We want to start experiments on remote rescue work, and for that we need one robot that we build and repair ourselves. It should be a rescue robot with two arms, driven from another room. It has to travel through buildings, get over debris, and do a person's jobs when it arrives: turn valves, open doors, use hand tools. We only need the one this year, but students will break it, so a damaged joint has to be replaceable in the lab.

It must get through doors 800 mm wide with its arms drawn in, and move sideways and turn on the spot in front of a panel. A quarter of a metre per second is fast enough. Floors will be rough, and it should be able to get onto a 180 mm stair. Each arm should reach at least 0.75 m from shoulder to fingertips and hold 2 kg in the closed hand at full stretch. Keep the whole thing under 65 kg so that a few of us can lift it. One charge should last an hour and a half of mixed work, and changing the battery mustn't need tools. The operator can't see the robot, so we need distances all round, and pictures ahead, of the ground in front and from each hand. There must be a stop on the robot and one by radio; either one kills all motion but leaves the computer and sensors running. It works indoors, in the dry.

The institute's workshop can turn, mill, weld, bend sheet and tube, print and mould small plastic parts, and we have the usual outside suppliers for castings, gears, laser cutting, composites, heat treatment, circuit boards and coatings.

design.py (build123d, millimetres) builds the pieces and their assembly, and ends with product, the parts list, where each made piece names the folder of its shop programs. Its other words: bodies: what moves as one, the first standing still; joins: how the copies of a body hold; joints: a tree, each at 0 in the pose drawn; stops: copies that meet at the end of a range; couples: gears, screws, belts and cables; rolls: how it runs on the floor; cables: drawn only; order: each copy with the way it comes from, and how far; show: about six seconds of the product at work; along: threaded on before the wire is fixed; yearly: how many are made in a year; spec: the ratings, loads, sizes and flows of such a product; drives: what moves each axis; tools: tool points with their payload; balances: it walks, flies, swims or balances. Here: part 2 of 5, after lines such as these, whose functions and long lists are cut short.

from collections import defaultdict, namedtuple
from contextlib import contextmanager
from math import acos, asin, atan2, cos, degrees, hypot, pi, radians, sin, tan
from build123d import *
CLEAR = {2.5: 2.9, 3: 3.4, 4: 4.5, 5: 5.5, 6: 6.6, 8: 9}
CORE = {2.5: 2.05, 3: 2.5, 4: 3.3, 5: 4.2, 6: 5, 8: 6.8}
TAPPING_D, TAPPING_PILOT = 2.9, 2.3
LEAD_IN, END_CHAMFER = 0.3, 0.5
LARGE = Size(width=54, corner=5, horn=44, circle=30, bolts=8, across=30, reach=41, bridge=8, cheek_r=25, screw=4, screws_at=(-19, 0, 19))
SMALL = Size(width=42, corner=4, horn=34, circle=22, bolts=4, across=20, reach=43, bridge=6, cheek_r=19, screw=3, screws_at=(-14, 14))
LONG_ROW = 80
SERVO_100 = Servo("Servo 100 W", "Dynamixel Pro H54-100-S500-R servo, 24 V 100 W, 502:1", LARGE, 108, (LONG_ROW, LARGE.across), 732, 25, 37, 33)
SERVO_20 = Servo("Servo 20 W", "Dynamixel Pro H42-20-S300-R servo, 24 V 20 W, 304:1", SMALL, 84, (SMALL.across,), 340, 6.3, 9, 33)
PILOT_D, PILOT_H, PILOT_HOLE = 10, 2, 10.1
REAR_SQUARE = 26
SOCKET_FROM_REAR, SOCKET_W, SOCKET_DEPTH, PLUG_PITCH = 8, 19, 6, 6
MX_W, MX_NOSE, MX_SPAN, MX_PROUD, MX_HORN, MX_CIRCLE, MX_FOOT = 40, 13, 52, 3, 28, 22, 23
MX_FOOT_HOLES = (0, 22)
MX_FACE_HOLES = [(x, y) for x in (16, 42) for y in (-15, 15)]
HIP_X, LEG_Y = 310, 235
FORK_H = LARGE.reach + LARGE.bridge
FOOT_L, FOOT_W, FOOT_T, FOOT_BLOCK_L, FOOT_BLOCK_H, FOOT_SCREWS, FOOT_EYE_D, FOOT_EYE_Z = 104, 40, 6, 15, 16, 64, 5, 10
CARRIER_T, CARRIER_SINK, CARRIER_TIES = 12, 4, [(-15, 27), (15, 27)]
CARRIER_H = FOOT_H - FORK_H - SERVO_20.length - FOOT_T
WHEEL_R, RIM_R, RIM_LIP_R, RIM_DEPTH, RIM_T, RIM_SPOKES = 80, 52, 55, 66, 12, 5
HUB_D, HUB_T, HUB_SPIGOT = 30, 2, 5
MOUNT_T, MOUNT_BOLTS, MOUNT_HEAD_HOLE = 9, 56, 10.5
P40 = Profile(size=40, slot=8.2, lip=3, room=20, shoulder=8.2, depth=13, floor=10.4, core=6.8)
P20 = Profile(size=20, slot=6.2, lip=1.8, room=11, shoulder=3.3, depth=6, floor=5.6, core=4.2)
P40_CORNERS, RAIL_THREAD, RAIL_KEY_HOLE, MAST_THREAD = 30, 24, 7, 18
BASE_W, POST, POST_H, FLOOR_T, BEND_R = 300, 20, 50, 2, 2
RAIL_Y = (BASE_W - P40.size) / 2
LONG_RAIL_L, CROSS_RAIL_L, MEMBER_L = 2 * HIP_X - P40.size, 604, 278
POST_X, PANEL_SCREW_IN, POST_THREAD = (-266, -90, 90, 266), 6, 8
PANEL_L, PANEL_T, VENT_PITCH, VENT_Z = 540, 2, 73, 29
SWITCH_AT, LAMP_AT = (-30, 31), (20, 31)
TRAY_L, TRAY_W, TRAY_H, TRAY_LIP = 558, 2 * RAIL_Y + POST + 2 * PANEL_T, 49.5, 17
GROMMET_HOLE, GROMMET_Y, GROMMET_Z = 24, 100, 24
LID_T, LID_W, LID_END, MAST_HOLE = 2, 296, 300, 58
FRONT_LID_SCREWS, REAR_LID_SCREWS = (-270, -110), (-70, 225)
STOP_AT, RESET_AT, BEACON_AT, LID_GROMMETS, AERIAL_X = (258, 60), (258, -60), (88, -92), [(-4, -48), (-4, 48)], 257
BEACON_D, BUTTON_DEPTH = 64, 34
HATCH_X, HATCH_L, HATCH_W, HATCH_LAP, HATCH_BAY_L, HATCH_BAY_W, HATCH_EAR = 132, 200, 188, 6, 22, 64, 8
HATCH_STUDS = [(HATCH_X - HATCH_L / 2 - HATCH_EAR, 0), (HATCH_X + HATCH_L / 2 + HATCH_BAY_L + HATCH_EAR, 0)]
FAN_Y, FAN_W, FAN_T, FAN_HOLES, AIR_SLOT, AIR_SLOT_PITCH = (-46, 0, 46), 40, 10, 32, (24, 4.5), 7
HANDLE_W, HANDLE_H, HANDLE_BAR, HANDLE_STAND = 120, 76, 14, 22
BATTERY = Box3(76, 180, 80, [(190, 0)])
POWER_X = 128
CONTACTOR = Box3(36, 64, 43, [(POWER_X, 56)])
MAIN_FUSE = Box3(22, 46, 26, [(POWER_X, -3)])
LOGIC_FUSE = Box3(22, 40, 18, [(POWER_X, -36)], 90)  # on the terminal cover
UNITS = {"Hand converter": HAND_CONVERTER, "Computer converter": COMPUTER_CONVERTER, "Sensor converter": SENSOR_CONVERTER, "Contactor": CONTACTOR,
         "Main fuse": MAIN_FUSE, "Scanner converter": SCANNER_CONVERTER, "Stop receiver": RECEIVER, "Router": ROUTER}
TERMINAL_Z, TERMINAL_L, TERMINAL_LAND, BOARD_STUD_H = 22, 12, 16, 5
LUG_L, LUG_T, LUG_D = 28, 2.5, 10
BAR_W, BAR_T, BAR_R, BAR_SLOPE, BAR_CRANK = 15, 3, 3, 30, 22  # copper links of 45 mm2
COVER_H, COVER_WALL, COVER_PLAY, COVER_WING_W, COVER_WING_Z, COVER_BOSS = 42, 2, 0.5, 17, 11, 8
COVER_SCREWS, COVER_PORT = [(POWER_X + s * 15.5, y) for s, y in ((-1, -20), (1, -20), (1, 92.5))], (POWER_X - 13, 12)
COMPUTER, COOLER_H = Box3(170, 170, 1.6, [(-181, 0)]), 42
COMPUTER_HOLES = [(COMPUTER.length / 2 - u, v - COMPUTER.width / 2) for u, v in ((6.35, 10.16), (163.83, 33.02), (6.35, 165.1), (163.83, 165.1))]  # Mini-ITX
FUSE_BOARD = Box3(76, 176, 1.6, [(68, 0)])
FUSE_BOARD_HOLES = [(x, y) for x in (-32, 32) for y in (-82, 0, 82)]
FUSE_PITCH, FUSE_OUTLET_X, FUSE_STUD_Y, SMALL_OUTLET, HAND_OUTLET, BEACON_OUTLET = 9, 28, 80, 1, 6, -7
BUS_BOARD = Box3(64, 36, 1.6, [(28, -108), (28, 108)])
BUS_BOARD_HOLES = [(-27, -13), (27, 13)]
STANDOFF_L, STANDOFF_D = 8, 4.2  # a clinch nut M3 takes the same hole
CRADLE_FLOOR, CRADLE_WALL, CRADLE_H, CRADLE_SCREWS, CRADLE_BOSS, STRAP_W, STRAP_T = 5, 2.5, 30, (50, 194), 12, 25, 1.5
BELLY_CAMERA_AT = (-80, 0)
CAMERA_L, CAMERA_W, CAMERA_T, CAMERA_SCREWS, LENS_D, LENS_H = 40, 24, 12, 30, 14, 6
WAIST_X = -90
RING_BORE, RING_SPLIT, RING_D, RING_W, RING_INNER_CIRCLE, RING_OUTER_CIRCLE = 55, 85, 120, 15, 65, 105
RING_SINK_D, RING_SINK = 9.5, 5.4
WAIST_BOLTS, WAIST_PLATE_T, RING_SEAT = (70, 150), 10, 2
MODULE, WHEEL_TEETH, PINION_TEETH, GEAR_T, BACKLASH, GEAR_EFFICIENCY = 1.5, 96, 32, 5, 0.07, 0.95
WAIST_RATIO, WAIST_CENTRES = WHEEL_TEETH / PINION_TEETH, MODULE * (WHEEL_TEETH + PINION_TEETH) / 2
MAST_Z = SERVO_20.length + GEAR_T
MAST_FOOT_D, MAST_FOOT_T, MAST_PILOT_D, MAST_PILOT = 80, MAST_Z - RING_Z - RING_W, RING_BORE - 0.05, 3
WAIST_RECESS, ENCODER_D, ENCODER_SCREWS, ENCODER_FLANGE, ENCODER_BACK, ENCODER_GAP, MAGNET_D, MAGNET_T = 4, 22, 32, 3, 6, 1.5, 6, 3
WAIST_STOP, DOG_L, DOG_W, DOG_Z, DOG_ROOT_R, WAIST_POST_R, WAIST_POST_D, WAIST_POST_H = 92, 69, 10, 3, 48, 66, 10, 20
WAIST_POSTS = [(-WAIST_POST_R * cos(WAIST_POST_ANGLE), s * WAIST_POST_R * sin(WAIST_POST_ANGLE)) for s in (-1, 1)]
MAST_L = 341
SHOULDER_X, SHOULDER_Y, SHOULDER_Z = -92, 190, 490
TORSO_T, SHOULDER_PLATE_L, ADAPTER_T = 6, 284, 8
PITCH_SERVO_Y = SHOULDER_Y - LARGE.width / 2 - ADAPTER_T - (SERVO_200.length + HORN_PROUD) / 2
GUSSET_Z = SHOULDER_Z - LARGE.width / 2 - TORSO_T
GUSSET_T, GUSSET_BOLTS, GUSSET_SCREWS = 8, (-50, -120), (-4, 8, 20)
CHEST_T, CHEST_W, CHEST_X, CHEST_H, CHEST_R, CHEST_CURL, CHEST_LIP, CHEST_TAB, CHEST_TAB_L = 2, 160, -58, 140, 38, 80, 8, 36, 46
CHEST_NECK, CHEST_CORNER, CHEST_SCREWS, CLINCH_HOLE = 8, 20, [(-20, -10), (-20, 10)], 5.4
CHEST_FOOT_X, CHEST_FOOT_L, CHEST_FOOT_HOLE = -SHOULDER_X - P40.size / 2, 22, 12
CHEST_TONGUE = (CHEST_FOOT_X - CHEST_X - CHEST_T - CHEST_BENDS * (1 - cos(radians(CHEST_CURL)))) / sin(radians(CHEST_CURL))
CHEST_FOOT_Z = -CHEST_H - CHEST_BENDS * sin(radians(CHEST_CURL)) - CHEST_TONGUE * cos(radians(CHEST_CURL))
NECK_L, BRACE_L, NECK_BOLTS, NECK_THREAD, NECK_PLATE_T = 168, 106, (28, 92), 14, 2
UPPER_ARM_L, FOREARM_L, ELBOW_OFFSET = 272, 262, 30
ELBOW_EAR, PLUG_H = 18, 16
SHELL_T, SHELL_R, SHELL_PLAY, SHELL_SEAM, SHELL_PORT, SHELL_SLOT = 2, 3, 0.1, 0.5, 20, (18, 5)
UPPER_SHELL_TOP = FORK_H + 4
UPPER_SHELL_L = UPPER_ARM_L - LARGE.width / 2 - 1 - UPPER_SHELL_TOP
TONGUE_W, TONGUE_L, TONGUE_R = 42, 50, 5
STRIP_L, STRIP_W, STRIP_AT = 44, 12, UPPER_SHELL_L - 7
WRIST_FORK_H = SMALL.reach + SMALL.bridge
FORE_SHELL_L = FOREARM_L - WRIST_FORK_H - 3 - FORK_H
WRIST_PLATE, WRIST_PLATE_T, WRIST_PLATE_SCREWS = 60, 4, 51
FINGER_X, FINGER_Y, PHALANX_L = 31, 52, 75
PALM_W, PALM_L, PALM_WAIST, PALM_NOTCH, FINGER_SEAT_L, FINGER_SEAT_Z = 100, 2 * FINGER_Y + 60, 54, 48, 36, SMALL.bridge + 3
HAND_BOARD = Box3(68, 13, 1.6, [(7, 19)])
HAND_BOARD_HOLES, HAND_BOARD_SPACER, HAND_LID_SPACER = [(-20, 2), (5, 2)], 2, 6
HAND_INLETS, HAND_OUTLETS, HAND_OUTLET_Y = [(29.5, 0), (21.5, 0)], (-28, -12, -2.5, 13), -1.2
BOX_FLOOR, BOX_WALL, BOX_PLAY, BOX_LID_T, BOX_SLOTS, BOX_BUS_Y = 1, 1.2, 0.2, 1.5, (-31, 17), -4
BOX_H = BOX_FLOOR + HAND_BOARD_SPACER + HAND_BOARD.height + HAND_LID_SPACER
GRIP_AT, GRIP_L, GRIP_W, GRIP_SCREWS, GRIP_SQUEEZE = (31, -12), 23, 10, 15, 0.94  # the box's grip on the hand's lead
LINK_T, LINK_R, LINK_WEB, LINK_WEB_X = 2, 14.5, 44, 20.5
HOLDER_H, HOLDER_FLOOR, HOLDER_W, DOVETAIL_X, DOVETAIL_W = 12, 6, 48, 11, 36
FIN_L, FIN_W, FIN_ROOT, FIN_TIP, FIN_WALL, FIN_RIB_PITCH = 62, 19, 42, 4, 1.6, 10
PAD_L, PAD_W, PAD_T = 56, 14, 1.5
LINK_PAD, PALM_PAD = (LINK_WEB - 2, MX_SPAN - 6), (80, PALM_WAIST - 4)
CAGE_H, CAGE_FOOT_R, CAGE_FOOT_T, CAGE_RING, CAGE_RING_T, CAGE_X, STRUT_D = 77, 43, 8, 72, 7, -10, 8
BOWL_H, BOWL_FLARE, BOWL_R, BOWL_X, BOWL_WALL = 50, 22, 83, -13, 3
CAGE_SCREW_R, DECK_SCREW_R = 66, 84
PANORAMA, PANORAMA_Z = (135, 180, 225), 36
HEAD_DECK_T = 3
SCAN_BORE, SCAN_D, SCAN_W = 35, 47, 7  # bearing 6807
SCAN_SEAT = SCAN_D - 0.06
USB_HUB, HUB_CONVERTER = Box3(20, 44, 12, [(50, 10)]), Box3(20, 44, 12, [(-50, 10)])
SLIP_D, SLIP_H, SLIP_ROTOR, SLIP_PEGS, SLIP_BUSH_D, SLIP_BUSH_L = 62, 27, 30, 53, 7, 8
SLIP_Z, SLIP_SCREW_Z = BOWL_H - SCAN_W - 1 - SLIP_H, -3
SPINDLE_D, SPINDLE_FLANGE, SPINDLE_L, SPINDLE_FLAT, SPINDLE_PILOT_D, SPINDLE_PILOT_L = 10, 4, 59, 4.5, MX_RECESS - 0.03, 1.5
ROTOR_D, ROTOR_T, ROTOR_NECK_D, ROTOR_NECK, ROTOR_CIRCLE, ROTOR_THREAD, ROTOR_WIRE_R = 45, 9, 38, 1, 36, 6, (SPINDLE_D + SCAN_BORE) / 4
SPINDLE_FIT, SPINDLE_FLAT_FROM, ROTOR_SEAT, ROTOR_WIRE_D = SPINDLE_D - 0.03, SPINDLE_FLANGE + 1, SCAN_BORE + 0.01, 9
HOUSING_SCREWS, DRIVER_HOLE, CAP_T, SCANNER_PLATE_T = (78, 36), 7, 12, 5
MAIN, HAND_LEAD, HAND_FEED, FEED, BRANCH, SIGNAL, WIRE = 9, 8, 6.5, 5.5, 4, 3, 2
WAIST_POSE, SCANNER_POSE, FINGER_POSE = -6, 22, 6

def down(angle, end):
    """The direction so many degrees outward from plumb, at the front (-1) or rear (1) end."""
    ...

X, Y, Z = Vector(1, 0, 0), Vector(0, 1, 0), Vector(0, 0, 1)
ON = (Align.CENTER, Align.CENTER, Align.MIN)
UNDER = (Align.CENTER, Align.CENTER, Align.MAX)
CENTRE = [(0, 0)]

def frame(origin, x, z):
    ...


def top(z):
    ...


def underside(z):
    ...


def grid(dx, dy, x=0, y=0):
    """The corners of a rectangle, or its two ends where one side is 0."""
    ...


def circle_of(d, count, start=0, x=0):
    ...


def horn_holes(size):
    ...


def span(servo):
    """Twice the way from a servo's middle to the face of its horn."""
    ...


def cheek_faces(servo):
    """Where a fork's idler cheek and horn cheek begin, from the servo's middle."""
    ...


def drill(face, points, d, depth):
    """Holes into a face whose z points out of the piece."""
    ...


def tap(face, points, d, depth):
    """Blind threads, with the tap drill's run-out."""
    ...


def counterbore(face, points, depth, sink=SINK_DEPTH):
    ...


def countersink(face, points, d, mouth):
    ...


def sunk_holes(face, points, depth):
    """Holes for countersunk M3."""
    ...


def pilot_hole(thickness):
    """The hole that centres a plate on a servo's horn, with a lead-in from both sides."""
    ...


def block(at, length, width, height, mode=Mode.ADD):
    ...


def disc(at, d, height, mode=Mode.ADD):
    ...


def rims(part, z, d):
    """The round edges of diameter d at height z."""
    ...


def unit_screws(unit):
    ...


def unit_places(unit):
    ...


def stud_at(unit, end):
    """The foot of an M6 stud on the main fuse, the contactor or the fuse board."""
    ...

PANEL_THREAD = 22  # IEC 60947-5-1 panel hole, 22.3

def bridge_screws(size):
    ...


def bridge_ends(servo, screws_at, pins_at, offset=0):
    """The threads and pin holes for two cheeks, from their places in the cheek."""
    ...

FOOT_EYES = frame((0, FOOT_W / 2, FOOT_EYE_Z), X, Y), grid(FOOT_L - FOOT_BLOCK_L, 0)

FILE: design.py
def make_foot_plate(eyes=True):
    with BuildPart() as plate:
        with BuildSketch():
            RectangleRounded(FOOT_L, FOOT_W, 4)
        extrude(amount=FOOT_T)
        with BuildSketch():
            with Locations(*grid(FOOT_L - FOOT_BLOCK_L, 0)):
                RectangleRounded(FOOT_BLOCK_L, FOOT_W, 4)
        extrude(amount=FOOT_BLOCK_H)
        pilot_hole(FOOT_T)
        counterbore(underside(0), horn_holes(SMALL), FOOT_T)
        drill(top(FOOT_T), grid(FOOT_SCREWS, CARRIER_T), CLEAR[5], FOOT_T)
        drill(top(FOOT_BLOCK_H), grid(FOOT_L - FOOT_BLOCK_L, 0), CLEAR[6], FOOT_BLOCK_H)  # for cable ties
        if eyes:
            drill(*FOOT_EYES, FOOT_EYE_D, FOOT_W)
    return plate.part


def make_wheel_carrier():
    """Two are bolted back to back. Four M5 at 7 kN keep the pair shut on the foot plate to 56 N m; a step on one wheel asks 49."""
    half = FOOT_SCREWS / 2 + 7
    with BuildPart() as carrier:
        with BuildSketch() as outline:
            Polygon((-21, -21), (21, -21), (half, CARRIER_H - 18), (half, CARRIER_H), (-half, CARRIER_H), (-half, CARRIER_H - 18), align=None)
            fillet(outline.vertices().group_by(Axis.Y)[0], 6)
            with Locations((0, 53)):
                RectangleRounded(38, 36, 8, mode=Mode.SUBTRACT)
        extrude(amount=CARRIER_T)
        counterbore(underside(0), grid(REAR_SQUARE, REAR_SQUARE), CARRIER_T, CARRIER_SINK)
        for at, d in zip(CARRIER_TIES, (4, CLEAR[4])):
            drill(top(CARRIER_T), [at], d, CARRIER_T)
        tap(frame((0, CARRIER_H, CARRIER_T / 2), X, Y), grid(FOOT_SCREWS, 0), 5, 12)
    return carrier.part


def make_rim():
    """z = 0 lies on the horn; the servo lies inside the barrel."""
    with BuildPart() as rim:
        disc((0, 0, -RIM_DEPTH), 2 * RIM_R, RIM_DEPTH + RIM_T)
        disc((0, 0, RIM_T - 2), 2 * RIM_LIP_R, 2)
        chamfer(rims(rim, -RIM_DEPTH, 2 * RIM_R), 1)
        drill(underside(-RIM_DEPTH), CENTRE, 2 * RIM_R - 4, RIM_DEPTH)
        with BuildSketch() as windows:  # milled between the spokes
            Circle(RIM_R - 3)
            Circle(21, mode=Mode.SUBTRACT)
            with PolarLocations(35, RIM_SPOKES):
                Rectangle(36, 8, mode=Mode.SUBTRACT)
            fillet(windows.vertices(), 4)
        extrude(amount=RIM_T, mode=Mode.SUBTRACT)
        pilot_hole(RIM_T)
        drill(top(RIM_T), horn_holes(SMALL), CLEAR[3], RIM_T)
    return rim.part


def make_wheel_hub():
    with BuildPart() as hub:
        disc((0, 0, 0), HUB_D, HUB_T)
        disc((0, 0, -HUB_SPIGOT), PILOT_D, HUB_SPIGOT)
        chamfer(rims(hub, -HUB_SPIGOT, PILOT_D), END_CHAMFER)
        drill(top(HUB_T), CENTRE, CLEAR[5], HUB_T + HUB_SPIGOT)
        drill(top(HUB_T), horn_holes(SMALL), CLEAR[3], HUB_T)
    return hub.part


# ---------------------------------------------------------------- base

def profile_section(p):
    half = p.size / 2
    side = [(half + 1, p.slot / 2), (half - p.lip, p.slot / 2), (half - p.lip, p.room / 2), (half - p.shoulder, p.room / 2), (half - p.depth, p.floor / 2)]
    with BuildSketch() as section:
        RectangleRounded(p.size, p.size, p.lip)
        with PolarLocations(0, 4):
            Polygon(*side, *[(x, -y) for x, y in side[::-1]], align=None, mode=Mode.SUBTRACT)
        Circle(p.core / 2, mode=Mode.SUBTRACT)
        if p is P40:
            with Locations(*grid(P40_CORNERS, P40_CORNERS)):
                Circle(CORE[6] / 2, mode=Mode.SUBTRACT)
    return section.sketch


def make_long_rail():
    with BuildPart() as rail:
        extrude(profile_section(P40), LONG_RAIL_L / 2, both=True)
        for end in (top(LONG_RAIL_L / 2), underside(-LONG_RAIL_L / 2)):
            drill(end, CENTRE, 8, RAIL_THREAD)
    return rail.part


def make_cross_rail():
    """y is up."""
    with BuildPart() as rail:
        extrude(profile_section(P40), CROSS_RAIL_L / 2, both=True)
        drill(frame(X * P40.size / 2, Z, X), grid(2 * RAIL_Y, 0), RAIL_KEY_HOLE, P40.size)  # for the key; the heads lie in the inner slot
        for s in (-1, 1):
            drill(frame(Y * P40.size / 2, Z, Y), grid(MOUNT_BOLTS, 0, s * LEG_Y), CLEAR[6], P40.size)
            drill(frame(Y * P40.size / 2, Z, Y), grid(MOUNT_BOLTS, 0, s * LEG_Y), MOUNT_HEAD_HOLE, P40.lip)  # the heads bear on the core
    return rail.part


def make_cross_member():
    with BuildPart() as member:
        Box(POST, POST, MEMBER_L)
        drill(frame(Y * POST / 2, Z, Y), grid(2 * RAIL_Y, 0), CLEAR[5], POST)
        drill(frame(Y * POST / 2, Z, Y), grid(WAIST_BOLTS[1], 0), 5, POST)
    return member.part


def make_rail_plug():
    with BuildPart() as plug:
        with BuildSketch():
            RectangleRounded(34, 12, 3)
            RectangleRounded(12, 34, 3)
        extrude(amount=3)
        disc((0, 0, -12), P40.core - 0.3, 12)
        chamfer(rims(plug, -12, P40.core - 0.3), 0.8)
    return plug.part


def make_post():
    with BuildPart() as post:
        block((0, 0, 0), POST, POST, POST_H)
        drill(top(POST_H), CENTRE, CLEAR[5], POST_H)
        tap(frame((0, POST / 2, POST_H / 2), X, Y), grid(2 * PANEL_SCREW_IN, 0), 3, POST_THREAD)
    return post.part


def floor_holes():
    """Diameter and places of the holes in the floor"""
    units = [tuple((place * Pos(*at)).position)[:2] for unit in UNITS.values() for place in unit_places(unit) for at in unit_screws(unit)]
    boards = ((COMPUTER, COMPUTER_HOLES), (FUSE_BOARD, FUSE_BOARD_HOLES), (BUS_BOARD, BUS_BOARD_HOLES))
    waist = grid(REAR_SQUARE, REAR_SQUARE, WAIST_X + WAIST_CENTRES)
    return [
        (CLEAR[5], [(x, s * RAIL_Y) for x in POST_X for s in (-1, 1)]),
        (CLEAR[3], units + waist + COVER_SCREWS + grid(*CRADLE_SCREWS, *BATTERY.places[0]) + grid(0, CAMERA_SCREWS, *BELLY_CAMERA_AT)),
        (STANDOFF_D, [(x + u, y + v) for board, holes in boards for x, y in board.places for u, v in holes]),
        (LENS_D + 1, [BELLY_CAMERA_AT]),
    ]


FAN_SCREWS = [p for y in FAN_Y for p in grid(FAN_HOLES, FAN_HOLES, y)]


def end_wall(end):
    """The middle of the outside of the tray's front (-1) or rear (1) wall."""
    return frame((end * (TRAY_L / 2 + FLOOR_T), 0, GROMMET_Z), Y, X * end)


def wall_openings(end):
    """Air is blown in at the front and leaves at the rear, both under the cross rails"""
    with BuildSketch() as openings:
        with Locations(*grid(2 * GROMMET_Y, 0)):
            Circle(GROMMET_HOLE / 2)
        with Locations(*[(y, 0) for y in FAN_Y]), GridLocations(AIR_SLOT_PITCH, 0, 5, 1):
            SlotOverall(*AIR_SLOT, rotation=90)
        if end < 0:
            with Locations(*FAN_SCREWS):
                Circle(CLEAR[3] / 2)
    return openings.sketch


def make_floor_tray():
    wall, lip = (TRAY_L + FLOOR_T) / 2, TRAY_H - FLOOR_T / 2
    half = [(wall, -FLOOR_T / 2), (wall, lip), (TRAY_L / 2 + TRAY_LIP, lip)]
    with BuildPart() as tray:
        with BuildSketch(Plane.XZ):
            with BuildLine():
                FilletPolyline(*[(-x, z) for x, z in half[::-1]], *half, radius=BEND_R + FLOOR_T / 2)
            trace(line_width=FLOOR_T)
        extrude(amount=TRAY_W / 2, both=True)
        for d, points in floor_holes():
            drill(top(0), points, d, FLOOR_T)
        for end in (-1, 1):
            extrude(end_wall(end) * wall_openings(end), FLOOR_T, dir=X * -end, mode=Mode.SUBTRACT)
    return tray.part


def panel_screws():
    return [(x - PANEL_SCREW_IN * (1 if x > 0 else -1), POST_H / 2) for x in POST_X]


def make_right_panel():
    """y is up."""
    with BuildPart() as panel:
        with BuildSketch():
            with Locations((0, POST_H / 2)):
                RectangleRounded(PANEL_L, POST_H - 1, 2)
            with Locations((0, VENT_Z)), GridLocations(VENT_PITCH, 0, 7, 1):
                SlotOverall(22, 4, rotation=90, mode=Mode.SUBTRACT)
        extrude(amount=PANEL_T)
        drill(top(PANEL_T), panel_screws(), CLEAR[3], PANEL_T)
    return panel.part


def make_left_panel():
    with BuildPart() as panel:
        add(make_right_panel())
        block((*SWITCH_AT, 0), 19.2, 12.9, PANEL_T, Mode.SUBTRACT)
        drill(top(PANEL_T), [LAMP_AT], 5.1, PANEL_T)
    return panel.part


def lid(start, end, screws_x):
    with BuildSketch() as outline:
        with Locations(((start + end) / 2, 0)):
            RectangleRounded(end - start, LID_W, 3)
        with Locations((WAIST_X, 0)):
            Circle(MAST_HOLE / 2, mode=Mode.SUBTRACT)
    extrude(outline.sketch, LID_T)
    drill(top(LID_T), [(x, s * RAIL_Y) for x in screws_x for s in (-1, 1)], CLEAR[5], LID_T)


def make_front_lid():
    with BuildPart() as cover:
        lid(-LID_END, WAIST_X - 0.5, FRONT_LID_SCREWS)
    return cover.part


def hatch_outline(lap=0):
    """The lid's opening, or with a lap the hatch over it; both pass round the beacon."""
    with BuildSketch() as outline:
        with Locations((HATCH_X, 0)):
            Rectangle(HATCH_L + 2 * lap, HATCH_W + 2 * lap)
            Rectangle(HATCH_L / 2 + HATCH_BAY_L + lap, HATCH_BAY_W + 2 * lap, align=(Align.MIN, Align.CENTER))
        with Locations((BEACON_AT[0], -LID_W / 2)):
            SlotCenterToCenter(LID_W + 2 * BEACON_AT[1], BEACON_D + 2 + HATCH_LAP - lap, rotation=90, mode=Mode.SUBTRACT)
        fillet([v for v in outline.vertices() if abs(v.Y - BEACON_AT[1]) > 0.1], 1.5 + lap)
    return outline.sketch


def make_rear_lid():
    with BuildPart() as cover:
        lid(WAIST_X + 0.5, LID_END, REAR_LID_SCREWS)
        drill(top(LID_T), [STOP_AT, RESET_AT, BEACON_AT], PANEL_THREAD + 0.3, LID_T)
        drill(top(LID_T), LID_GROMMETS, GROMMET_HOLE, LID_T)
        drill(top(LID_T), [(AERIAL_X, -RAIL_Y)], CLEAR[5], LID_T)
        drill(top(LID_T), HATCH_STUDS, 4, LID_T)
        extrude(hatch_outline(), LID_T, dir=Z, mode=Mode.SUBTRACT)
    return cover.part


def make_battery_hatch():
    with BuildPart() as hatch:
        extrude(hatch_outline(HATCH_LAP), LID_T, dir=Z)
        with BuildSketch():
            with Locations(*HATCH_STUDS):
                Circle(HATCH_EAR + 1)
        extrude(amount=LID_T)
        drill(top(LID_T), HATCH_STUDS, CLEAR[4], LID_T)
    return hatch.part


def make_handle():
    """It stands on z = 0 against the rear cross rail; y is up."""
    with BuildPart() as handle:
        with BuildSketch(Plane.XY.offset(HANDLE_STAND)):
            RectangleRounded(HANDLE_W + HANDLE_BAR, 2 * HANDLE_H, 24)
            RectangleRounded(HANDLE_W - HANDLE_BAR, 2 * (HANDLE_H - HANDLE_BAR), 24 - HANDLE_BAR, mode=Mode.SUBTRACT)
            with Locations((0, -18)):
                Rectangle(2 * HANDLE_W, HANDLE_H, align=(Align.CENTER, Align.MAX), mode=Mode.SUBTRACT)
        extrude(amount=HANDLE_BAR)
        for x, y in grid(HANDLE_W, 0):
            block((x, y, 0), HANDLE_BAR, 36, HANDLE_STAND)
        chamfer(handle.edges().group_by(Axis.Z)[-1], 1.5)
        drill(top(HANDLE_STAND + HANDLE_BAR), grid(HANDLE_W, 0), CLEAR[5], HANDLE_STAND + HANDLE_BAR)
    return handle.part


def make_battery_cradle():
    length, width = BATTERY.length + 1, BATTERY.width + 1
    with BuildPart() as cradle:
        with BuildSketch():
            RectangleRounded(length + 2 * CRADLE_WALL, width + 2 * CRADLE_WALL, 3)
        extrude(amount=CRADLE_H)
        block((0, 0, CRADLE_FLOOR), length, width, CRADLE_H, Mode.SUBTRACT)
        block((0, 0, 0), 2 * length, STRAP_W + 2, 2, Mode.SUBTRACT)
        for x, y in grid(BATTERY.length + 10, 0):
            block((x, y, 0), 10, STRAP_W + 2, CRADLE_H, Mode.SUBTRACT)
        for x, y in grid(*CRADLE_SCREWS):  # bosses beside the battery, so that it lies low
            disc((x, y, 0), CRADLE_BOSS, CRADLE_BOSS)
        drill(underside(0), grid(*CRADLE_SCREWS), TAPPING_PILOT, CRADLE_BOSS - 3)
    return cradle.part


FUSE_LINK_L = (stud_at(CONTACTOR, -1) - stud_at(MAIN_FUSE, 1)).length
BOARD_LINK_L, _, BOARD_LINK_DROP = stud_at(CONTACTOR, 1) - stud_at(FUSE_BOARD, 1)


def link_blank(length):
    """A copper strip with a hole for an M6 stud at x = 0 and at x = length."""
    with BuildSketch() as blank:
        SlotCenterPoint((length / 2, 0), (0, 0), BAR_W)
        with Locations((0, 0), (length, 0)):
            Circle(CLEAR[6] / 2, mode=Mode.SUBTRACT)
    return blank.sketch


def make_fuse_link():
    """From the main fuse to the contactor"""
    with BuildPart() as link:
        extrude(link_blank(FUSE_LINK_L), BAR_T, dir=Z)
    return link.part


def make_board_link():
    """From the contactor, cranked down to the fuse board"""
    high, low, foot = BAR_T / 2, BAR_T / 2 - BOARD_LINK_DROP, BAR_CRANK + BOARD_LINK_DROP / tan(radians(BAR_SLOPE))
    with BuildPart() as link:
        with BuildSketch(Plane.XZ):
            with BuildLine():
                FilletPolyline((-BAR_W, high), (BAR_CRANK, high), (foot, low), (BOARD_LINK_L + BAR_W, low), radius=BAR_R + BAR_T / 2)
            trace(line_width=BAR_T)
        extrude(amount=BAR_W, both=True)
        extrude(link_blank(BOARD_LINK_L), BAR_W, both=True, mode=Mode.INTERSECT)
    return link.part


def cover_plan(wall, wing=True):
    """The room round lug, main fuse and contactor, with a wing over the fuse board's plus stud."""
    start, end = stud_at(MAIN_FUSE, -1).Y - LUG_L, CONTACTOR.places[0][1] + CONTACTOR.width / 2
    with BuildSketch() as plan:
        with Locations((POWER_X, (start + end) / 2)):
            RectangleRounded(CONTACTOR.length + 2 * (COVER_PLAY + wall), end - start + 2 * (COVER_PLAY + wall), 1 + wall)
        if wing:
            x, y, _ = stud_at(FUSE_BOARD, 1)
            SlotCenterPoint((x + BOARD_LINK_L / 2, y), (x, y), COVER_WING_W + 2 * wall)
    return plan.sketch


def make_terminal_cover():
    """It shuts in every stud and link of the plus side"""
    with BuildPart() as cover:
        extrude(cover_plan(COVER_WALL, wing=False), COVER_H, dir=Z)
        extrude(top(COVER_WING_Z) * cover_plan(COVER_WALL), COVER_H - COVER_WING_Z, dir=Z)
        extrude(cover_plan(0), COVER_H - COVER_WALL, dir=Z, mode=Mode.SUBTRACT)
        for x, y in COVER_SCREWS:
            disc((x, y, 0), COVER_BOSS, COVER_H)
        block((*CONTACTOR.places[0], 0), CONTACTOR.length + 2 * COVER_PLAY, CONTACTOR.width - 2 * (TERMINAL_LAND - COVER_PLAY), COVER_H, Mode.SUBTRACT)
        with BuildSketch(Plane.XZ.offset(LUG_L - stud_at(MAIN_FUSE, -1).Y)):  # way in for the plus lead
            with Locations((POWER_X, 0)):
                SlotCenterToCenter(2 * TERMINAL_Z + LUG_D, LUG_D + 1, rotation=90)
        extrude(amount=COVER_PLAY + COVER_WALL, mode=Mode.SUBTRACT)
        drill(top(COVER_H), [COVER_PORT], 8, COVER_WALL)
        drill(top(COVER_H) * unit_places(LOGIC_FUSE)[0], unit_screws(LOGIC_FUSE), CLEAR[3], COVER_WALL)
        drill(top(9), COVER_SCREWS, TAPPING_PILOT, 9)
    return cover.part


def bare_board(board, screws_at, *terminals):
    """terminals: the diameter and places of the large plated holes."""
    with BuildPart() as part:
        block((0, 0, 0), board.length, board.width, board.height)
        for d, points in ((3.2, screws_at), *terminals):
            drill(top(board.height), points, d, board.height)
    return part.part


def make_fuse_board():
    return bare_board(FUSE_BOARD, FUSE_BOARD_HOLES, (6.4, grid(0, 2 * FUSE_STUD_Y)))


def make_bus_board():
    return bare_board(BUS_BOARD, BUS_BOARD_HOLES)


def make_hand_board():
    return bare_board(HAND_BOARD, HAND_BOARD_HOLES, (3.75, HAND_INLETS), *[(1.6, grid(4.8, 0, x, HAND_OUTLET_Y)) for x in HAND_OUTLETS])


# ---------------------------------------------------------------- waist and torso

def make_waist_plate():
    """It seats the ring and keys the servo's case, and so sets the gears' centres."""
    with BuildPart() as plate:
        with BuildSketch() as outline:
            Rectangle(RING_D + 10, WAIST_BOLTS[1] + 20)
            chamfer(outline.vertices(), 16)
            Rectangle(WAIST_CENTRES + SMALL.width / 2 + 6, SMALL.width + 14, align=(Align.MIN, Align.CENTER))
            fillet(outline.vertices(), 6)
            with Locations((WAIST_CENTRES, 0)):
                RectangleRounded(SMALL.width + 0.1, SMALL.width + 0.1, 4, mode=Mode.SUBTRACT)
        extrude(amount=WAIST_PLATE_T)
        drill(top(WAIST_PLATE_T), CENTRE, RING_D + 0.04, RING_SEAT)
        countersink(top(WAIST_PLATE_T), CENTRE, RING_D + 0.04, RING_D + 2 * END_CHAMFER)
        drill(top(WAIST_PLATE_T), circle_of(RING_OUTER_CIRCLE, 8) + WAIST_POSTS, 5, WAIST_PLATE_T)
        drill(top(WAIST_PLATE_T), grid(*WAIST_BOLTS), CLEAR[5], WAIST_PLATE_T)
        drill(top(WAIST_PLATE_T), CENTRE, RING_SPLIT + 6, WAIST_RECESS)  # clears the inner ring
        drill(top(WAIST_PLATE_T), CENTRE, ENCODER_D + 0.25, WAIST_PLATE_T)
        countersink(underside(0), CENTRE, ENCODER_D + 0.25, ENCODER_D + 2 * END_CHAMFER)
        drill(top(WAIST_PLATE_T), grid(0, ENCODER_SCREWS), 3, WAIST_PLATE_T)
    return plate.part


def tip_d(teeth):
    return MODULE * (teeth + 2)


def spur(teeth):
    """An involute spur gear of 20 degrees, with a tooth on +x."""
    pitch, pressure = MODULE * teeth / 2, radians(20)
    base, root, tip = pitch * cos(pressure), pitch - 1.25 * MODULE, tip_d(teeth) / 2
    foot = max(base, root)

    def flank(r, tooth, s):
        roll = acos(min(1, base / r))
        half = (pi * MODULE / 2 - BACKLASH) / (2 * pitch) + tan(pressure) - pressure - tan(roll) + roll
        angle = 2 * pi * tooth / teeth + s * half
        return r * cos(angle), r * sin(angle)

    with BuildSketch() as gear:
        with BuildLine():
            for k in range(teeth):
                for s in (-1, 1):
                    ThreePointArc(flank(foot, k, s), flank(pitch, k, s), flank(tip, k, s))
                    if foot > root:
                        Line(flank(root, k, s), flank(foot, k, s))
                RadiusArc(flank(tip, k, -1), flank(tip, k, 1), -tip)
                RadiusArc(flank(root, k, 1), flank(root, k + 1, -1), -root)
        make_face()
    return gear.sketch


def make_waist_pinion():
    """Four countersunk screws seat without play and pass the servo's torque."""
    with BuildPart() as pinion:
        extrude(spur(PINION_TEETH), GEAR_T, dir=Z)
        pilot_hole(GEAR_T)
        sunk_holes(top(GEAR_T), horn_holes(SMALL), GEAR_T)
    return pinion.part


def make_mast_foot(hobbed=True):
    """The waist's gear wheel; z = 0 lies on the ring."""
    with BuildPart() as foot:
        disc((0, 0, 0), MAST_FOOT_D, MAST_FOOT_T)
        disc((0, 0, -MAST_PILOT), MAST_PILOT_D, MAST_PILOT)
        chamfer(rims(foot, -MAST_PILOT, MAST_PILOT_D), END_CHAMFER)
        with BuildSketch(Plane.XY.offset(DOG_Z)) as dog:  # it meets the stop posts
            Circle(DOG_ROOT_R)
            RectangleRounded(DOG_L, DOG_W, 2, align=(Align.MAX, Align.CENTER))
            fillet([v for v in dog.vertices() if -DOG_ROOT_R < v.X < 0], 6)
        extrude(amount=MAST_FOOT_T - DOG_Z)
        drill(underside(-MAST_PILOT), CENTRE, MAGNET_D + 0.1, MAGNET_T)
        if hobbed:
            extrude(top(MAST_FOOT_T) * spur(WHEEL_TEETH), GEAR_T, dir=-Z)
        else:
            disc((0, 0, MAST_FOOT_T - GEAR_T), tip_d(WHEEL_TEETH), GEAR_T)
        drill(top(MAST_FOOT_T), grid(P40_CORNERS, P40_CORNERS), CLEAR[6], MAST_FOOT_T + MAST_PILOT)
        drill(top(MAST_FOOT_T), CENTRE, CLEAR[3], MAST_FOOT_T + MAST_PILOT)  # vents the magnet's seat
        drill(top(MAST_FOOT_T), circle_of(RING_INNER_CIRCLE, 8), CLEAR[5], MAST_FOOT_T)
        drill(top(MAST_FOOT_T), circle_of(RING_INNER_CIRCLE, 8), RING_SINK_D, RING_SINK)
    return foot.part


MAST_BOLTS = [(GUSSET_Z - MAST_Z + z, 0) for z in GUSSET_BOLTS]


def make_mast():
    with BuildPart() as mast:
        extrude(profile_section(P40), MAST_L)
        drill(underside(0), grid(P40_CORNERS, P40_CORNERS), 6, MAST_THREAD)
        drill(frame(Y * P40.size / 2, Z, Y), MAST_BOLTS, CLEAR[5], P40.size)
    return mast.part


def make_gusset():
    """x = 0 is the mast's axis, y = 0 the underside of the shoulders."""
    front, back = SHOULDER_X - 12, SHOULDER_X + LARGE.width / 2
    with BuildPart() as gusset:
        with BuildSketch() as outline:
            Polygon((front, 0), (front, -20), (-42, -60), (-20, -146), (20, -146), (20, -30), (back, 0), align=None)
            fillet([v for v in outline.vertices() if v.Y < -1], 8)
        extrude(amount=GUSSET_T)
        drill(top(GUSSET_T), [(0, y) for y in GUSSET_BOLTS], CLEAR[5], GUSSET_T)
        tap(frame((SHOULDER_X, 0, GUSSET_T / 2), X, Y), [(x, 0) for x in GUSSET_SCREWS], 4, 12)
    return gusset.part


def shoulder_servo_screws():
    return [p for s in (-1, 1) for p in grid(LARGE.across, LONG_ROW, 0, s * PITCH_SERVO_Y)]


def gusset_screws():
    return [(x, s * (P40.size + GUSSET_T) / 2) for x in GUSSET_SCREWS for s in (-1, 1)]


def shoulder_plate():
    with BuildSketch() as outline:
        RectangleRounded(LARGE.width, SHOULDER_PLATE_L, 5)
        with Locations(*grid(0, 2 * PITCH_SERVO_Y)):
            RectangleRounded(28, 60, 8, mode=Mode.SUBTRACT)
    extrude(outline.sketch, TORSO_T)
    drill(top(TORSO_T), shoulder_servo_screws(), CLEAR[3], TORSO_T)


def make_lower_shoulder_plate():
    with BuildPart() as plate:
        shoulder_plate()
        drill(top(TORSO_T), gusset_screws() + CHEST_SCREWS, CLEAR[4], TORSO_T)
    return plate.part


def make_upper_shoulder_plate():
    with BuildPart() as plate:
        shoulder_plate()
        drill(top(TORSO_T), grid(P20.size, 0), CLEAR[5], TORSO_T)
    return plate.part


CHEST_FOOT = frame((CHEST_FOOT_X, 0, CHEST_FOOT_Z - CHEST_FOOT_HOLE), Z, -X)

def make_chest_shield():
    """The origin is the middle of the shoulders' underside."""
    outer = BEND_R + CHEST_T
    curl = Axis((CHEST_X + CHEST_T + CHEST_R, 0, -CHEST_H), (0, -1, 0))
    with BuildPart() as shield:
        block((CHEST_X + CHEST_T / 2, 0, -CHEST_H), CHEST_T, CHEST_W, CHEST_H - CHEST_NECK)
        fillet(shield.edges().filter_by(Axis.X).group_by(Axis.Z)[-1], CHEST_CORNER)
        edge = shield.faces().sort_by(Axis.Z)[0]
        revolve(edge, curl, CHEST_CURL)
        extrude(edge.rotate(curl, CHEST_CURL), CHEST_LIP)
        with BuildSketch(Plane.XZ):
            with Locations((CHEST_X, 0)):
                RectangleRounded(100, 100, outer, align=(Align.MIN, Align.MAX))
                Rectangle(CHEST_TAB_L, CHEST_NECK, align=(Align.MIN, Align.MAX), mode=Mode.INTERSECT)
            with Locations((CHEST_X + CHEST_T, -CHEST_T)):
                RectangleRounded(100, 100, BEND_R, align=(Align.MIN, Align.MAX), mode=Mode.SUBTRACT)
        extrude(amount=CHEST_TAB / 2, both=True)
        with BuildSketch(Plane(edge.rotate(curl, CHEST_CURL).center(), Y, down(CHEST_CURL, 1))) as root:  # tongue and foot on the mast
            Rectangle(CHEST_TAB, CHEST_T)
        extrude(amount=CHEST_TONGUE)
        tip, fold = root.sketch.face().translate(down(CHEST_CURL, 1) * CHEST_TONGUE), Axis((CHEST_FOOT_X - outer, 0, CHEST_FOOT_Z), Y)
        revolve(tip, fold, CHEST_CURL)
        extrude(tip.rotate(fold, CHEST_CURL), CHEST_FOOT_L)
        drill(top(0), CHEST_SCREWS, CLINCH_HOLE, CHEST_T)
        drill(CHEST_FOOT * top(CHEST_T), CENTRE, CLEAR[5], CHEST_T)
    return shield.part


def neck_profile(length):
    extrude(profile_section(P20), length)
    drill(underside(0), CENTRE, 5, NECK_THREAD)
    drill(frame(Y * P20.size / 2, Z, Y), [(z, 0) for z in NECK_BOLTS], CLEAR[3], P20.size)


def make_neck_post():
    with BuildPart() as post:
        neck_profile(NECK_L)
        drill(top(NECK_L), CENTRE, 5, NECK_THREAD)
    return post.part


def make_neck_brace():
    with BuildPart() as brace:
        neck_profile(BRACE_L)
    return brace.part


NECK_PLATE_HOLES = [p for z in NECK_BOLTS for p in grid(P20.size, 0, 0, z)]


def make_neck_plate():
    with BuildPart() as plate:
        with BuildSketch():
            RectangleRounded(2 * P20.size, BRACE_L, 2, align=(Align.CENTER, Align.MIN))
        extrude(amount=NECK_PLATE_T)
        drill(top(NECK_PLATE_T), NECK_PLATE_HOLES, CLEAR[3], NECK_PLATE_T)
    return plate.part


def make_shoulder_adapter():
    with BuildPart() as adapter:
        with BuildSketch():
            RectangleRounded(LONG_ROW + 14, LARGE.horn, 6)
        extrude(amount=ADAPTER_T)
        pilot_hole(ADAPTER_T)
        counterbore(top(ADAPTER_T), horn_holes(LARGE), ADAPTER_T)
        drill(top(ADAPTER_T), grid(LONG_ROW, LARGE.across), CLEAR[3], ADAPTER_T)
    return adapter.part


# ---------------------------------------------------------------- arms and hands

# Along each shell: the middle of the servo inside it, the port over that servo's socket, a slot, the holes of its web, and the strip across its seams.
Tube = namedtuple("Tube", "size length servo_at port slot holes strips", defaults=[()])
YAW_SERVO_AT, ROLL_SERVO_AT = FORK_H + span(SERVO_100) / 2, FOREARM_L - WRIST_FORK_H - span(SERVO_20) / 2
UPPER_TUBE = Tube(LARGE, UPPER_SHELL_L, YAW_SERVO_AT - UPPER_SHELL_TOP, FORK_H + SERVO_100.length - SOCKET_FROM_REAR - UPPER_SHELL_TOP, 154,
                  [p for z in (YAW_SERVO_AT, UPPER_ARM_L) for p in grid(LARGE.across, LARGE.across, z - UPPER_SHELL_TOP)], [STRIP_AT])
FORE_TUBE = Tube(SMALL, FORE_SHELL_L, ROLL_SERVO_AT - FORK_H, FOREARM_L - WRIST_FORK_H - SERVO_20.length + SOCKET_FROM_REAR - FORK_H, None,
                 grid(0, SMALL.across, PLUG_H / 2) + grid(SMALL.across, SMALL.across, ROLL_SERVO_AT - FORK_H))


def shell_flank(tube, s):
    """The outside of one of a shell's legs, and its screws."""
    size = tube.size
    at = (tube.servo_at, s * (size.width / 2 + SHELL_PLAY + SHELL_T), (size.across - size.width) / 2 - SHELL_T)
    return frame(at, X, Y * s), grid(size.across, 0) + [(x - tube.servo_at, 0) for x in tube.strips]


def channel(tube):
    """Half of a limb's tube along x: z = 0 is the outside of its web, its legs point down, and +y faces the robot's middle."""
    size = tube.size
    inside, height = size.width + 2 * SHELL_PLAY, size.width / 2 + SHELL_T
    with BuildSketch(Plane.YZ) as section:
        with Locations((0, -height)):
            RectangleRounded(inside + 2 * SHELL_T, 2 * height, SHELL_R + SHELL_T)
            RectangleRounded(inside, size.width, SHELL_R, mode=Mode.SUBTRACT)
        Rectangle(2 * inside, 2 * (height - SHELL_SEAM), mode=Mode.INTERSECT)
    extrude(section.sketch, tube.length)
    drill(frame((tube.port, inside, -height), X, Y), CENTRE, SHELL_PORT, inside)
    for s in (-1, 1):
        drill(*shell_flank(tube, s), CLEAR[3], SHELL_T)


def make_upper_arm_shell():
    with BuildPart() as shell:
        channel(UPPER_TUBE)
        with BuildSketch():
            with Locations((UPPER_SHELL_L, 0)):
                RectangleRounded(2 * TONGUE_L, TONGUE_W, TONGUE_R)
        extrude(amount=-SHELL_T)
        with BuildSketch(Plane.XZ):
            with Locations((UPPER_TUBE.slot, -LARGE.width / 2 - SHELL_T)):
                SlotOverall(*SHELL_SLOT, rotation=90)
        extrude(amount=LARGE.width, mode=Mode.SUBTRACT)
        drill(top(0), UPPER_TUBE.holes, CLEAR[3], SHELL_T)
    return shell.part


def make_forearm_shell():
    with BuildPart() as shell:
        channel(FORE_TUBE)
        drill(top(0), FORE_TUBE.holes, CLEAR[3], SHELL_T)
    return shell.part


def make_mirrored_upper_arm_shell():
    with BuildPart() as shell:
        add(make_upper_arm_shell())
        mirror(about=Plane.XZ, mode=Mode.REPLACE)
    return shell.part


def make_mirrored_forearm_shell():
    with BuildPart() as shell:
        add(make_forearm_shell())
        mirror(about=Plane.XZ, mode=Mode.REPLACE)
    return shell.part


def make_seam_strip():
    """It lies inside an upper arm, behind the two screws that join its shells at the elbow."""
    with BuildPart() as strip:
        with BuildSketch():
            RectangleRounded(STRIP_L, STRIP_W, 2)
        extrude(amount=SHELL_T)
        drill(top(SHELL_T), grid(LARGE.across, 0), STANDOFF_D, SHELL_T)
    return strip.part


WRIST_CLEAR = [(s * WRIST_PLATE_SCREWS / 2, s * WRIST_PLATE_SCREWS / 2) for s in (-1, 1)]


def make_wrist_plate():
    """Two of these, back to back, cross the pitch and yaw servos."""
    with BuildPart() as plate:
        with BuildSketch():
            RectangleRounded(WRIST_PLATE, WRIST_PLATE, 4)
        extrude(amount=WRIST_PLATE_T)
        face = top(WRIST_PLATE_T)
        sunk_holes(face, grid(SMALL.across, SMALL.across), WRIST_PLATE_T)
        drill(face, WRIST_CLEAR, CLEAR[3], WRIST_PLATE_T)
        drill(face, [(-x, y) for x, y in WRIST_CLEAR], 3, WRIST_PLATE_T)
    return plate.part


BOX_SCREWS = HAND_BOARD_HOLES + grid(GRIP_SCREWS, 0, *GRIP_AT)


def palm_screws():
    return [(i * FINGER_X, j * (FINGER_Y + x)) for i in (-1, 1) for j in (-1, 1) for x in MX_FOOT_HOLES]


def make_palm():
    (start, end), (board_x, board_y) = cheek_faces(SERVO_20), HAND_BOARD.places[0]
    with BuildPart() as palm:
        with BuildSketch():
            RectangleRounded(PALM_W, PALM_L, 3.5)
            with Locations((start - 20, 0), (end + 20, 0)):  # room for the cheeks
                RectangleRounded(40, SMALL.width + 8, 3.5, mode=Mode.SUBTRACT)
            with Locations(*grid(0, PALM_L)):  # room for the wrist's fork
                RectangleRounded(PALM_NOTCH, PALM_L - PALM_WAIST, 3.5, mode=Mode.SUBTRACT)
        extrude(amount=FINGER_SEAT_Z)
        block((0, 0, SMALL.bridge), PALM_W, PALM_L - 2 * FINGER_SEAT_L, FINGER_SEAT_Z, Mode.SUBTRACT)
        face = top(SMALL.bridge)
        sunk_holes(underside(0), palm_screws(), FINGER_SEAT_Z)
        drill(face, CENTRE, LENS_D + 1, SMALL.bridge)
        drill(face, grid(CAMERA_SCREWS, 0) + [(board_x + x, board_y - y) for x, y in BOX_SCREWS], 3, SMALL.bridge)
        bridge_ends(SERVO_20, bridge_screws(SMALL), [])
    return palm.part


def box_outline():
    """The hand board's box, with an ear for the lead's grip; the camera closes part of its side."""
    rim, (x, y) = 2 * (BOX_PLAY + BOX_WALL), GRIP_AT
    with BuildSketch() as outline:
        RectangleRounded(HAND_BOARD.length + rim, HAND_BOARD.width + rim, 1.5)
        with Locations((x, y - GRIP_W / 2)):
            RectangleRounded(GRIP_L, GRIP_W + 1, 1.5, align=(Align.CENTER, Align.MIN))
        with Locations((-HAND_BOARD.places[0][0], HAND_BOARD.width / 2 + BOX_PLAY)):
            Rectangle(CAMERA_L - 1, rim, align=(Align.CENTER, Align.MIN), mode=Mode.SUBTRACT)
    return outline.sketch


def lead_z(d):
    """The middle of a lead that the box's lid presses into its slot."""
    return BOX_H - GRIP_SQUEEZE * d / 2


def lead_slot(at, along, d, length):
    with BuildSketch(Plane((*at, BOX_H), Z, along)) as slot:
        SlotOverall(2 * GRIP_SQUEEZE * d, d + 0.2)
    extrude(slot.sketch, length / 2, both=True, mode=Mode.SUBTRACT)


def make_hand_box():
    """z = 0 lies on the back of the palm."""
    with BuildPart() as box:
        extrude(box_outline(), BOX_H, dir=Z)
        block((0, 0, BOX_FLOOR), HAND_BOARD.length + 2 * BOX_PLAY, HAND_BOARD.width + 2 * BOX_PLAY, BOX_H, Mode.SUBTRACT)
        block((HAND_BOARD.length / 2, 0, BOX_FLOOR), 2, HAND_BOARD.width + 2 * BOX_PLAY, HAND_BOARD_SPACER)  # ledge under the board's end
        lead_slot(GRIP_AT, Y, HAND_LEAD, GRIP_W + 1)
        for x in BOX_SLOTS:
            lead_slot((x, 0), Y, BRANCH, 2 * HAND_BOARD.width)
        lead_slot((-HAND_BOARD.length / 2, BOX_BUS_Y), X, SIGNAL, 4 * BOX_WALL)
        drill(top(BOX_H), BOX_SCREWS, CLEAR[3], BOX_H)
    return box.part


def make_hand_box_lid():
    with BuildPart() as cover:
        extrude(box_outline(), BOX_LID_T, dir=Z)
        drill(top(BOX_LID_T), BOX_SCREWS, CLEAR[3], BOX_LID_T)
    return cover.part


LINK_HOLES = grid(0, MX_CIRCLE) + grid(0, MX_CIRCLE, 0, PHALANX_L)


def make_finger_link():
    """From the base joint at the origin to the tip joint along y; its web, toward -x, grips."""
    with BuildPart() as link:
        with BuildSketch(Plane.XY.offset(MX_SPAN / 2), Plane.XY.offset(-MX_SPAN / 2 - LINK_T)):
            with Locations((0, PHALANX_L / 2)):
                SlotCenterToCenter(PHALANX_L, 2 * LINK_R, rotation=90)
        extrude(amount=LINK_T, dir=Z)
        with BuildSketch(Plane.XZ.offset(-PHALANX_L / 2)):
            RectangleRounded(2 * (LINK_WEB_X + LINK_T), MX_SPAN + 2 * LINK_T, BEND_R + LINK_T)
            RectangleRounded(2 * LINK_WEB_X, MX_SPAN, BEND_R, mode=Mode.SUBTRACT)
            Rectangle(MX_SPAN, 2 * MX_SPAN, align=(Align.MIN, Align.CENTER), mode=Mode.SUBTRACT)
        extrude(amount=LINK_WEB / 2, both=True)
        drill(top(MX_SPAN), LINK_HOLES, CLEAR[2.5], 2 * MX_SPAN)
    return link.part


def dovetail(play):
    """The outline that keys a fin into its holder."""
    low, high = DOVETAIL_W / 2 - play, DOVETAIL_W / 2 - 2.5 - play
    return [(DOVETAIL_X - high, HOLDER_H), (DOVETAIL_X - low, HOLDER_FLOOR + play), (DOVETAIL_X + low, HOLDER_FLOOR + play), (DOVETAIL_X + high, HOLDER_H)]


def make_fin_holder():
    """y = 0 lies on the tip servo's side frame."""
    with BuildPart() as holder:
        with BuildSketch():
            with Locations((DOVETAIL_X, HOLDER_H / 2)):
                RectangleRounded(FIN_ROOT + 4, HOLDER_H, 1.5)
            Polygon(*dovetail(0), align=None, mode=Mode.SUBTRACT)
        extrude(amount=HOLDER_W / 2, both=True)
        drill(frame(Y * HOLDER_FLOOR, X, Y), [(x, 0) for x in MX_FOOT_HOLES], CLEAR[3], HOLDER_FLOOR)
    return holder.part


FIN_HEEL = (DOVETAIL_X - FIN_ROOT / 2, HOLDER_H)
FIN_TOE = (-FIN_TIP / 2, HOLDER_H + FIN_L)


def make_fin():
    """A bought fin-ray fingertip of soft polyurethane: two thin flanks, tied by ribs, curl round what they grip."""
    flanks = [FIN_HEEL, (DOVETAIL_X + FIN_ROOT / 2, HOLDER_H), (FIN_TIP / 2, HOLDER_H + FIN_L), FIN_TOE]
    with BuildPart() as fin:
        with BuildSketch() as outline:
            Polygon(*flanks, align=None)
            Polygon(*dovetail(0.1), align=None)
            fillet([v for v in outline.vertices() if abs(v.Y - HOLDER_H) > 1 or abs(v.X - DOVETAIL_X) > DOVETAIL_W / 2], 1)
        extrude(amount=FIN_W / 2, both=True)
        with BuildSketch() as cells:
            Polygon(*flanks, align=None)
            offset(amount=-FIN_WALL, kind=Kind.INTERSECTION)
            with Locations(*[(0, HOLDER_H + k * FIN_RIB_PITCH) for k in range(1, 6)]):
                Rectangle(2 * FIN_ROOT, FIN_WALL, mode=Mode.SUBTRACT)
            with Locations((0, HOLDER_H + FIN_L)):
                Rectangle(FIN_ROOT, 18, mode=Mode.SUBTRACT)
            fillet(cells.vertices(), 0.8)
        extrude(amount=FIN_W, both=True, mode=Mode.SUBTRACT)
    return fin.part


def make_grip_pad():
    with BuildPart() as pad:
        with BuildSketch():
            RectangleRounded(PAD_L, PAD_W, 3)
        extrude(amount=PAD_T)
    return pad.part


def make_link_pad():
    with BuildPart() as pad:
        with BuildSketch():
            RectangleRounded(*LINK_PAD, 3)
        extrude(amount=PAD_T)
    return pad.part


def make_palm_pad():
    with BuildPart() as pad:
        with BuildSketch():
            RectangleRounded(*PALM_PAD, 3)
        extrude(amount=PAD_T)
        drill(top(PAD_T), CENTRE, LENS_D + 4, PAD_T)
    return pad.part


# ---------------------------------------------------------------- head

CAGE_SCREWS = circle_of(2 * CAGE_SCREW_R, 4, 45, CAGE_X)
ARM_SCREWS = grid(0, 20, CAGE_X - CAGE_SCREW_R)
DECK_SCREWS = circle_of(2 * DECK_SCREW_R, 4, 22.5, BOWL_X)
HUB_PLACE, HUB_CONVERTER_PLACE = (Rot(0, 0, 90) * Pos(*unit.places[0], BOWL_WALL) for unit in (USB_HUB, HUB_CONVERTER))
DOWN_CAMERA = frame((-112, 0, CAGE_H + 2), Y, (-cos(radians(35)), 0, -sin(radians(35))))


def octagon(z, x, flats):
    """An octagon at height z round (x, 0), its flats so far from the middle."""
    with BuildSketch(Plane.XY.offset(z)) as outline:
        with Locations((x, 0)):
            RegularPolygon(flats, 8, major_radius=False, rotation=22.5)
    return outline.sketch


def strut(start, end):
    way = Vector(end) - Vector(start)
    with Locations(Plane(origin=start, z_dir=way)):
        Cylinder(STRUT_D / 2, way.length, align=ON)


def make_head_cage():
    with BuildPart() as cage:
        disc((0, 0, 0), 2 * CAGE_FOOT_R, CAGE_FOOT_T)
        block((CAGE_FOOT_R, 0, 0), 40, 12, CAGE_FOOT_T)
        with BuildSketch():  # socket for the neck post
            RectangleRounded(P20.size + 8, P20.size + 8, 4)
            Rectangle(P20.size + 0.4, P20.size + 0.4, mode=Mode.SUBTRACT)
        extrude(amount=-16)
        extrude(octagon(CAGE_H, CAGE_X, CAGE_RING), -CAGE_RING_T)
        extrude(octagon(CAGE_H, CAGE_X, CAGE_RING - 12), -CAGE_RING_T, mode=Mode.SUBTRACT)
        for foot, head in zip(circle_of(2 * CAGE_FOOT_R - 18, 8, 22.5), circle_of(2 * CAGE_RING, 8, 22.5, CAGE_X)):
            strut((*foot, CAGE_FOOT_T / 2), (*head, CAGE_H - CAGE_RING_T / 2))
        strut((CAGE_FOOT_R + 9, 0, CAGE_FOOT_T / 2), (88, 0, 60))  # stay for the cables
        drill(top(CAGE_FOOT_T), CENTRE, CLEAR[5], CAGE_FOOT_T)
        drill(top(CAGE_H), CAGE_SCREWS, TAPPING_PILOT, CAGE_RING_T)
        drill(top(CAGE_H), ARM_SCREWS, CLEAR[3], CAGE_RING_T)
    return cage.part


def facet(angle):
    """The middle of one of the bowl's upright faces."""
    return Pos(BOWL_X, 0, PANORAMA_Z) * Rot(0, 0, angle) * frame(X * BOWL_R, Y, X)


def make_head_bowl():
    with BuildPart() as bowl:
        loft([octagon(0, CAGE_X, CAGE_RING), octagon(BOWL_FLARE, BOWL_X, BOWL_R), octagon(BOWL_H, BOWL_X, BOWL_R)], ruled=True)
        with BuildPart(mode=Mode.SUBTRACT):
            loft([octagon(BOWL_WALL, CAGE_X, CAGE_RING - 2), octagon(BOWL_FLARE, BOWL_X, BOWL_R - 4), octagon(BOWL_H, BOWL_X, BOWL_R - 4)], ruled=True)
            for x, y in DECK_SCREWS:
                disc((x, y, 0), 11, BOWL_H, Mode.SUBTRACT)
            with Locations(*map(facet, PANORAMA)), Locations(*grid(CAMERA_SCREWS, 0)):  # ribs for the cameras' screws
                Box(8, 2 * BOWL_H, 24, mode=Mode.SUBTRACT)
        drill(top(BOWL_H), DECK_SCREWS, TAPPING_PILOT, 10)
        drill(top(BOWL_WALL), CAGE_SCREWS + ARM_SCREWS, CLEAR[3], BOWL_WALL)
        drill(top(BOWL_WALL), [(-x, y) for x, y in MX_FACE_HOLES], CLEAR[2.5], BOWL_WALL)
        drill(HUB_PLACE, unit_screws(USB_HUB), CLEAR[3], BOWL_WALL)
        drill(HUB_CONVERTER_PLACE, unit_screws(HUB_CONVERTER), CLEAR[3], BOWL_WALL)
        drill(top(BOWL_WALL), CENTRE, MX_HORN + 2, BOWL_WALL)
        drill(top(BOWL_WALL), [(44, 0)], 20, BOWL_WALL)  # cable way
        drill(Rot(0, 0, SCANNER_POSE) * frame((BOWL_R, 0, SLIP_Z + SLIP_SCREW_Z), Y, X), CENTRE, DRIVER_HOLE, BOWL_R / 2)  # for the slip ring's set screw
        for angle in PANORAMA:
            drill(facet(angle), grid(CAMERA_SCREWS, 0), TAPPING_PILOT, 12)
            drill(facet(angle), CENTRE, 8, 4)
        for s in (-1, 1):  # side ports and vents
            drill(facet(90 * s), [(8 * s, 0)], 12, 4)
            with BuildSketch(Plane(facet(90 * s) * Pos(-18 * s, 0, 0))):
                RectangleRounded(12, 20, 3)
            extrude(amount=-4, mode=Mode.SUBTRACT)
    return bowl.part


def make_head_deck():
    """z = 0 lies on the bowl."""
    with BuildPart() as deck:
        extrude(octagon(0, BOWL_X, BOWL_R), HEAD_DECK_T)
        disc((0, 0, -SCAN_W), SLIP_D + 2, SCAN_W)
        drill(top(HEAD_DECK_T), CENTRE, SCAN_SEAT, SCAN_W)
        countersink(top(HEAD_DECK_T), CENTRE, SCAN_SEAT, SCAN_D + 1)
        drill(top(HEAD_DECK_T), CENTRE, SCAN_D - 4, HEAD_DECK_T + SCAN_W)
        drill(top(HEAD_DECK_T), grid(0, SLIP_PEGS), TAPPING_PILOT, HEAD_DECK_T + SCAN_W)
        drill(top(HEAD_DECK_T), DECK_SCREWS, 4, HEAD_DECK_T)  # wide, so that the spindle centres the deck before it is screwed down
    return deck.part


def make_camera_arm():
    root, under = CAGE_X - CAGE_SCREW_R, CAGE_H - CAGE_RING_T
    upper, lower = sorted(((DOWN_CAMERA * Pos(0, y, 0)).position for y in (-12, 12)), key=lambda p: -p.Z)
    with BuildPart() as arm:
        with BuildSketch(Plane.XZ) as side:
            Polygon((root + 6, under), (root - 14, under), (upper.X + 7, upper.Z + 5), (upper.X, upper.Z), (lower.X, lower.Z), (root - 20, under - 9), (root + 6, under - 9), align=None)
            fillet(side.vertices(), 1.5)
        extrude(amount=CAMERA_L / 2 - 1, both=True)
        drill(top(under), ARM_SCREWS, TAPPING_PILOT, 9)
        drill(DOWN_CAMERA, grid(CAMERA_SCREWS, 0), TAPPING_PILOT, 13)
    return arm.part


def make_spindle():
    with BuildPart() as spindle:
        disc((0, 0, 0), MX_HORN, SPINDLE_FLANGE)
        disc((0, 0, 0), SPINDLE_FIT, SPINDLE_L)
        disc((0, 0, -SPINDLE_PILOT_L), SPINDLE_PILOT_D, SPINDLE_PILOT_L)
        chamfer(rims(spindle, SPINDLE_L, SPINDLE_FIT), END_CHAMFER)
        chamfer(rims(spindle, -SPINDLE_PILOT_L, SPINDLE_PILOT_D), LEAD_IN)
        block((-SPINDLE_FLAT - 1, 0, SPINDLE_FLAT_FROM), 2, SPINDLE_D, SPINDLE_L, Mode.SUBTRACT)  # flat for the set screws
        with Locations(top(SPINDLE_L)):  # centre hole
            Cone(0, 1.45, 2.5, align=UNDER, mode=Mode.SUBTRACT)
        drill(top(SPINDLE_FLANGE), grid(0, MX_CIRCLE), CLEAR[2.5], SPINDLE_FLANGE)
    return spindle.part


ROTOR_H = SCAN_W + ROTOR_NECK + ROTOR_T
ROTOR_SCREWS = circle_of(ROTOR_CIRCLE, 4, 45)
ROTOR_WAYS = circle_of(2 * ROTOR_WIRE_R, 4, -90)[:3]  # one for each lead of the slip ring, which passes with its JST GH plug
ROTOR_SIDE = frame((-ROTOR_D / 2, 0, ROTOR_H - ROTOR_T / 2), Y, -X)
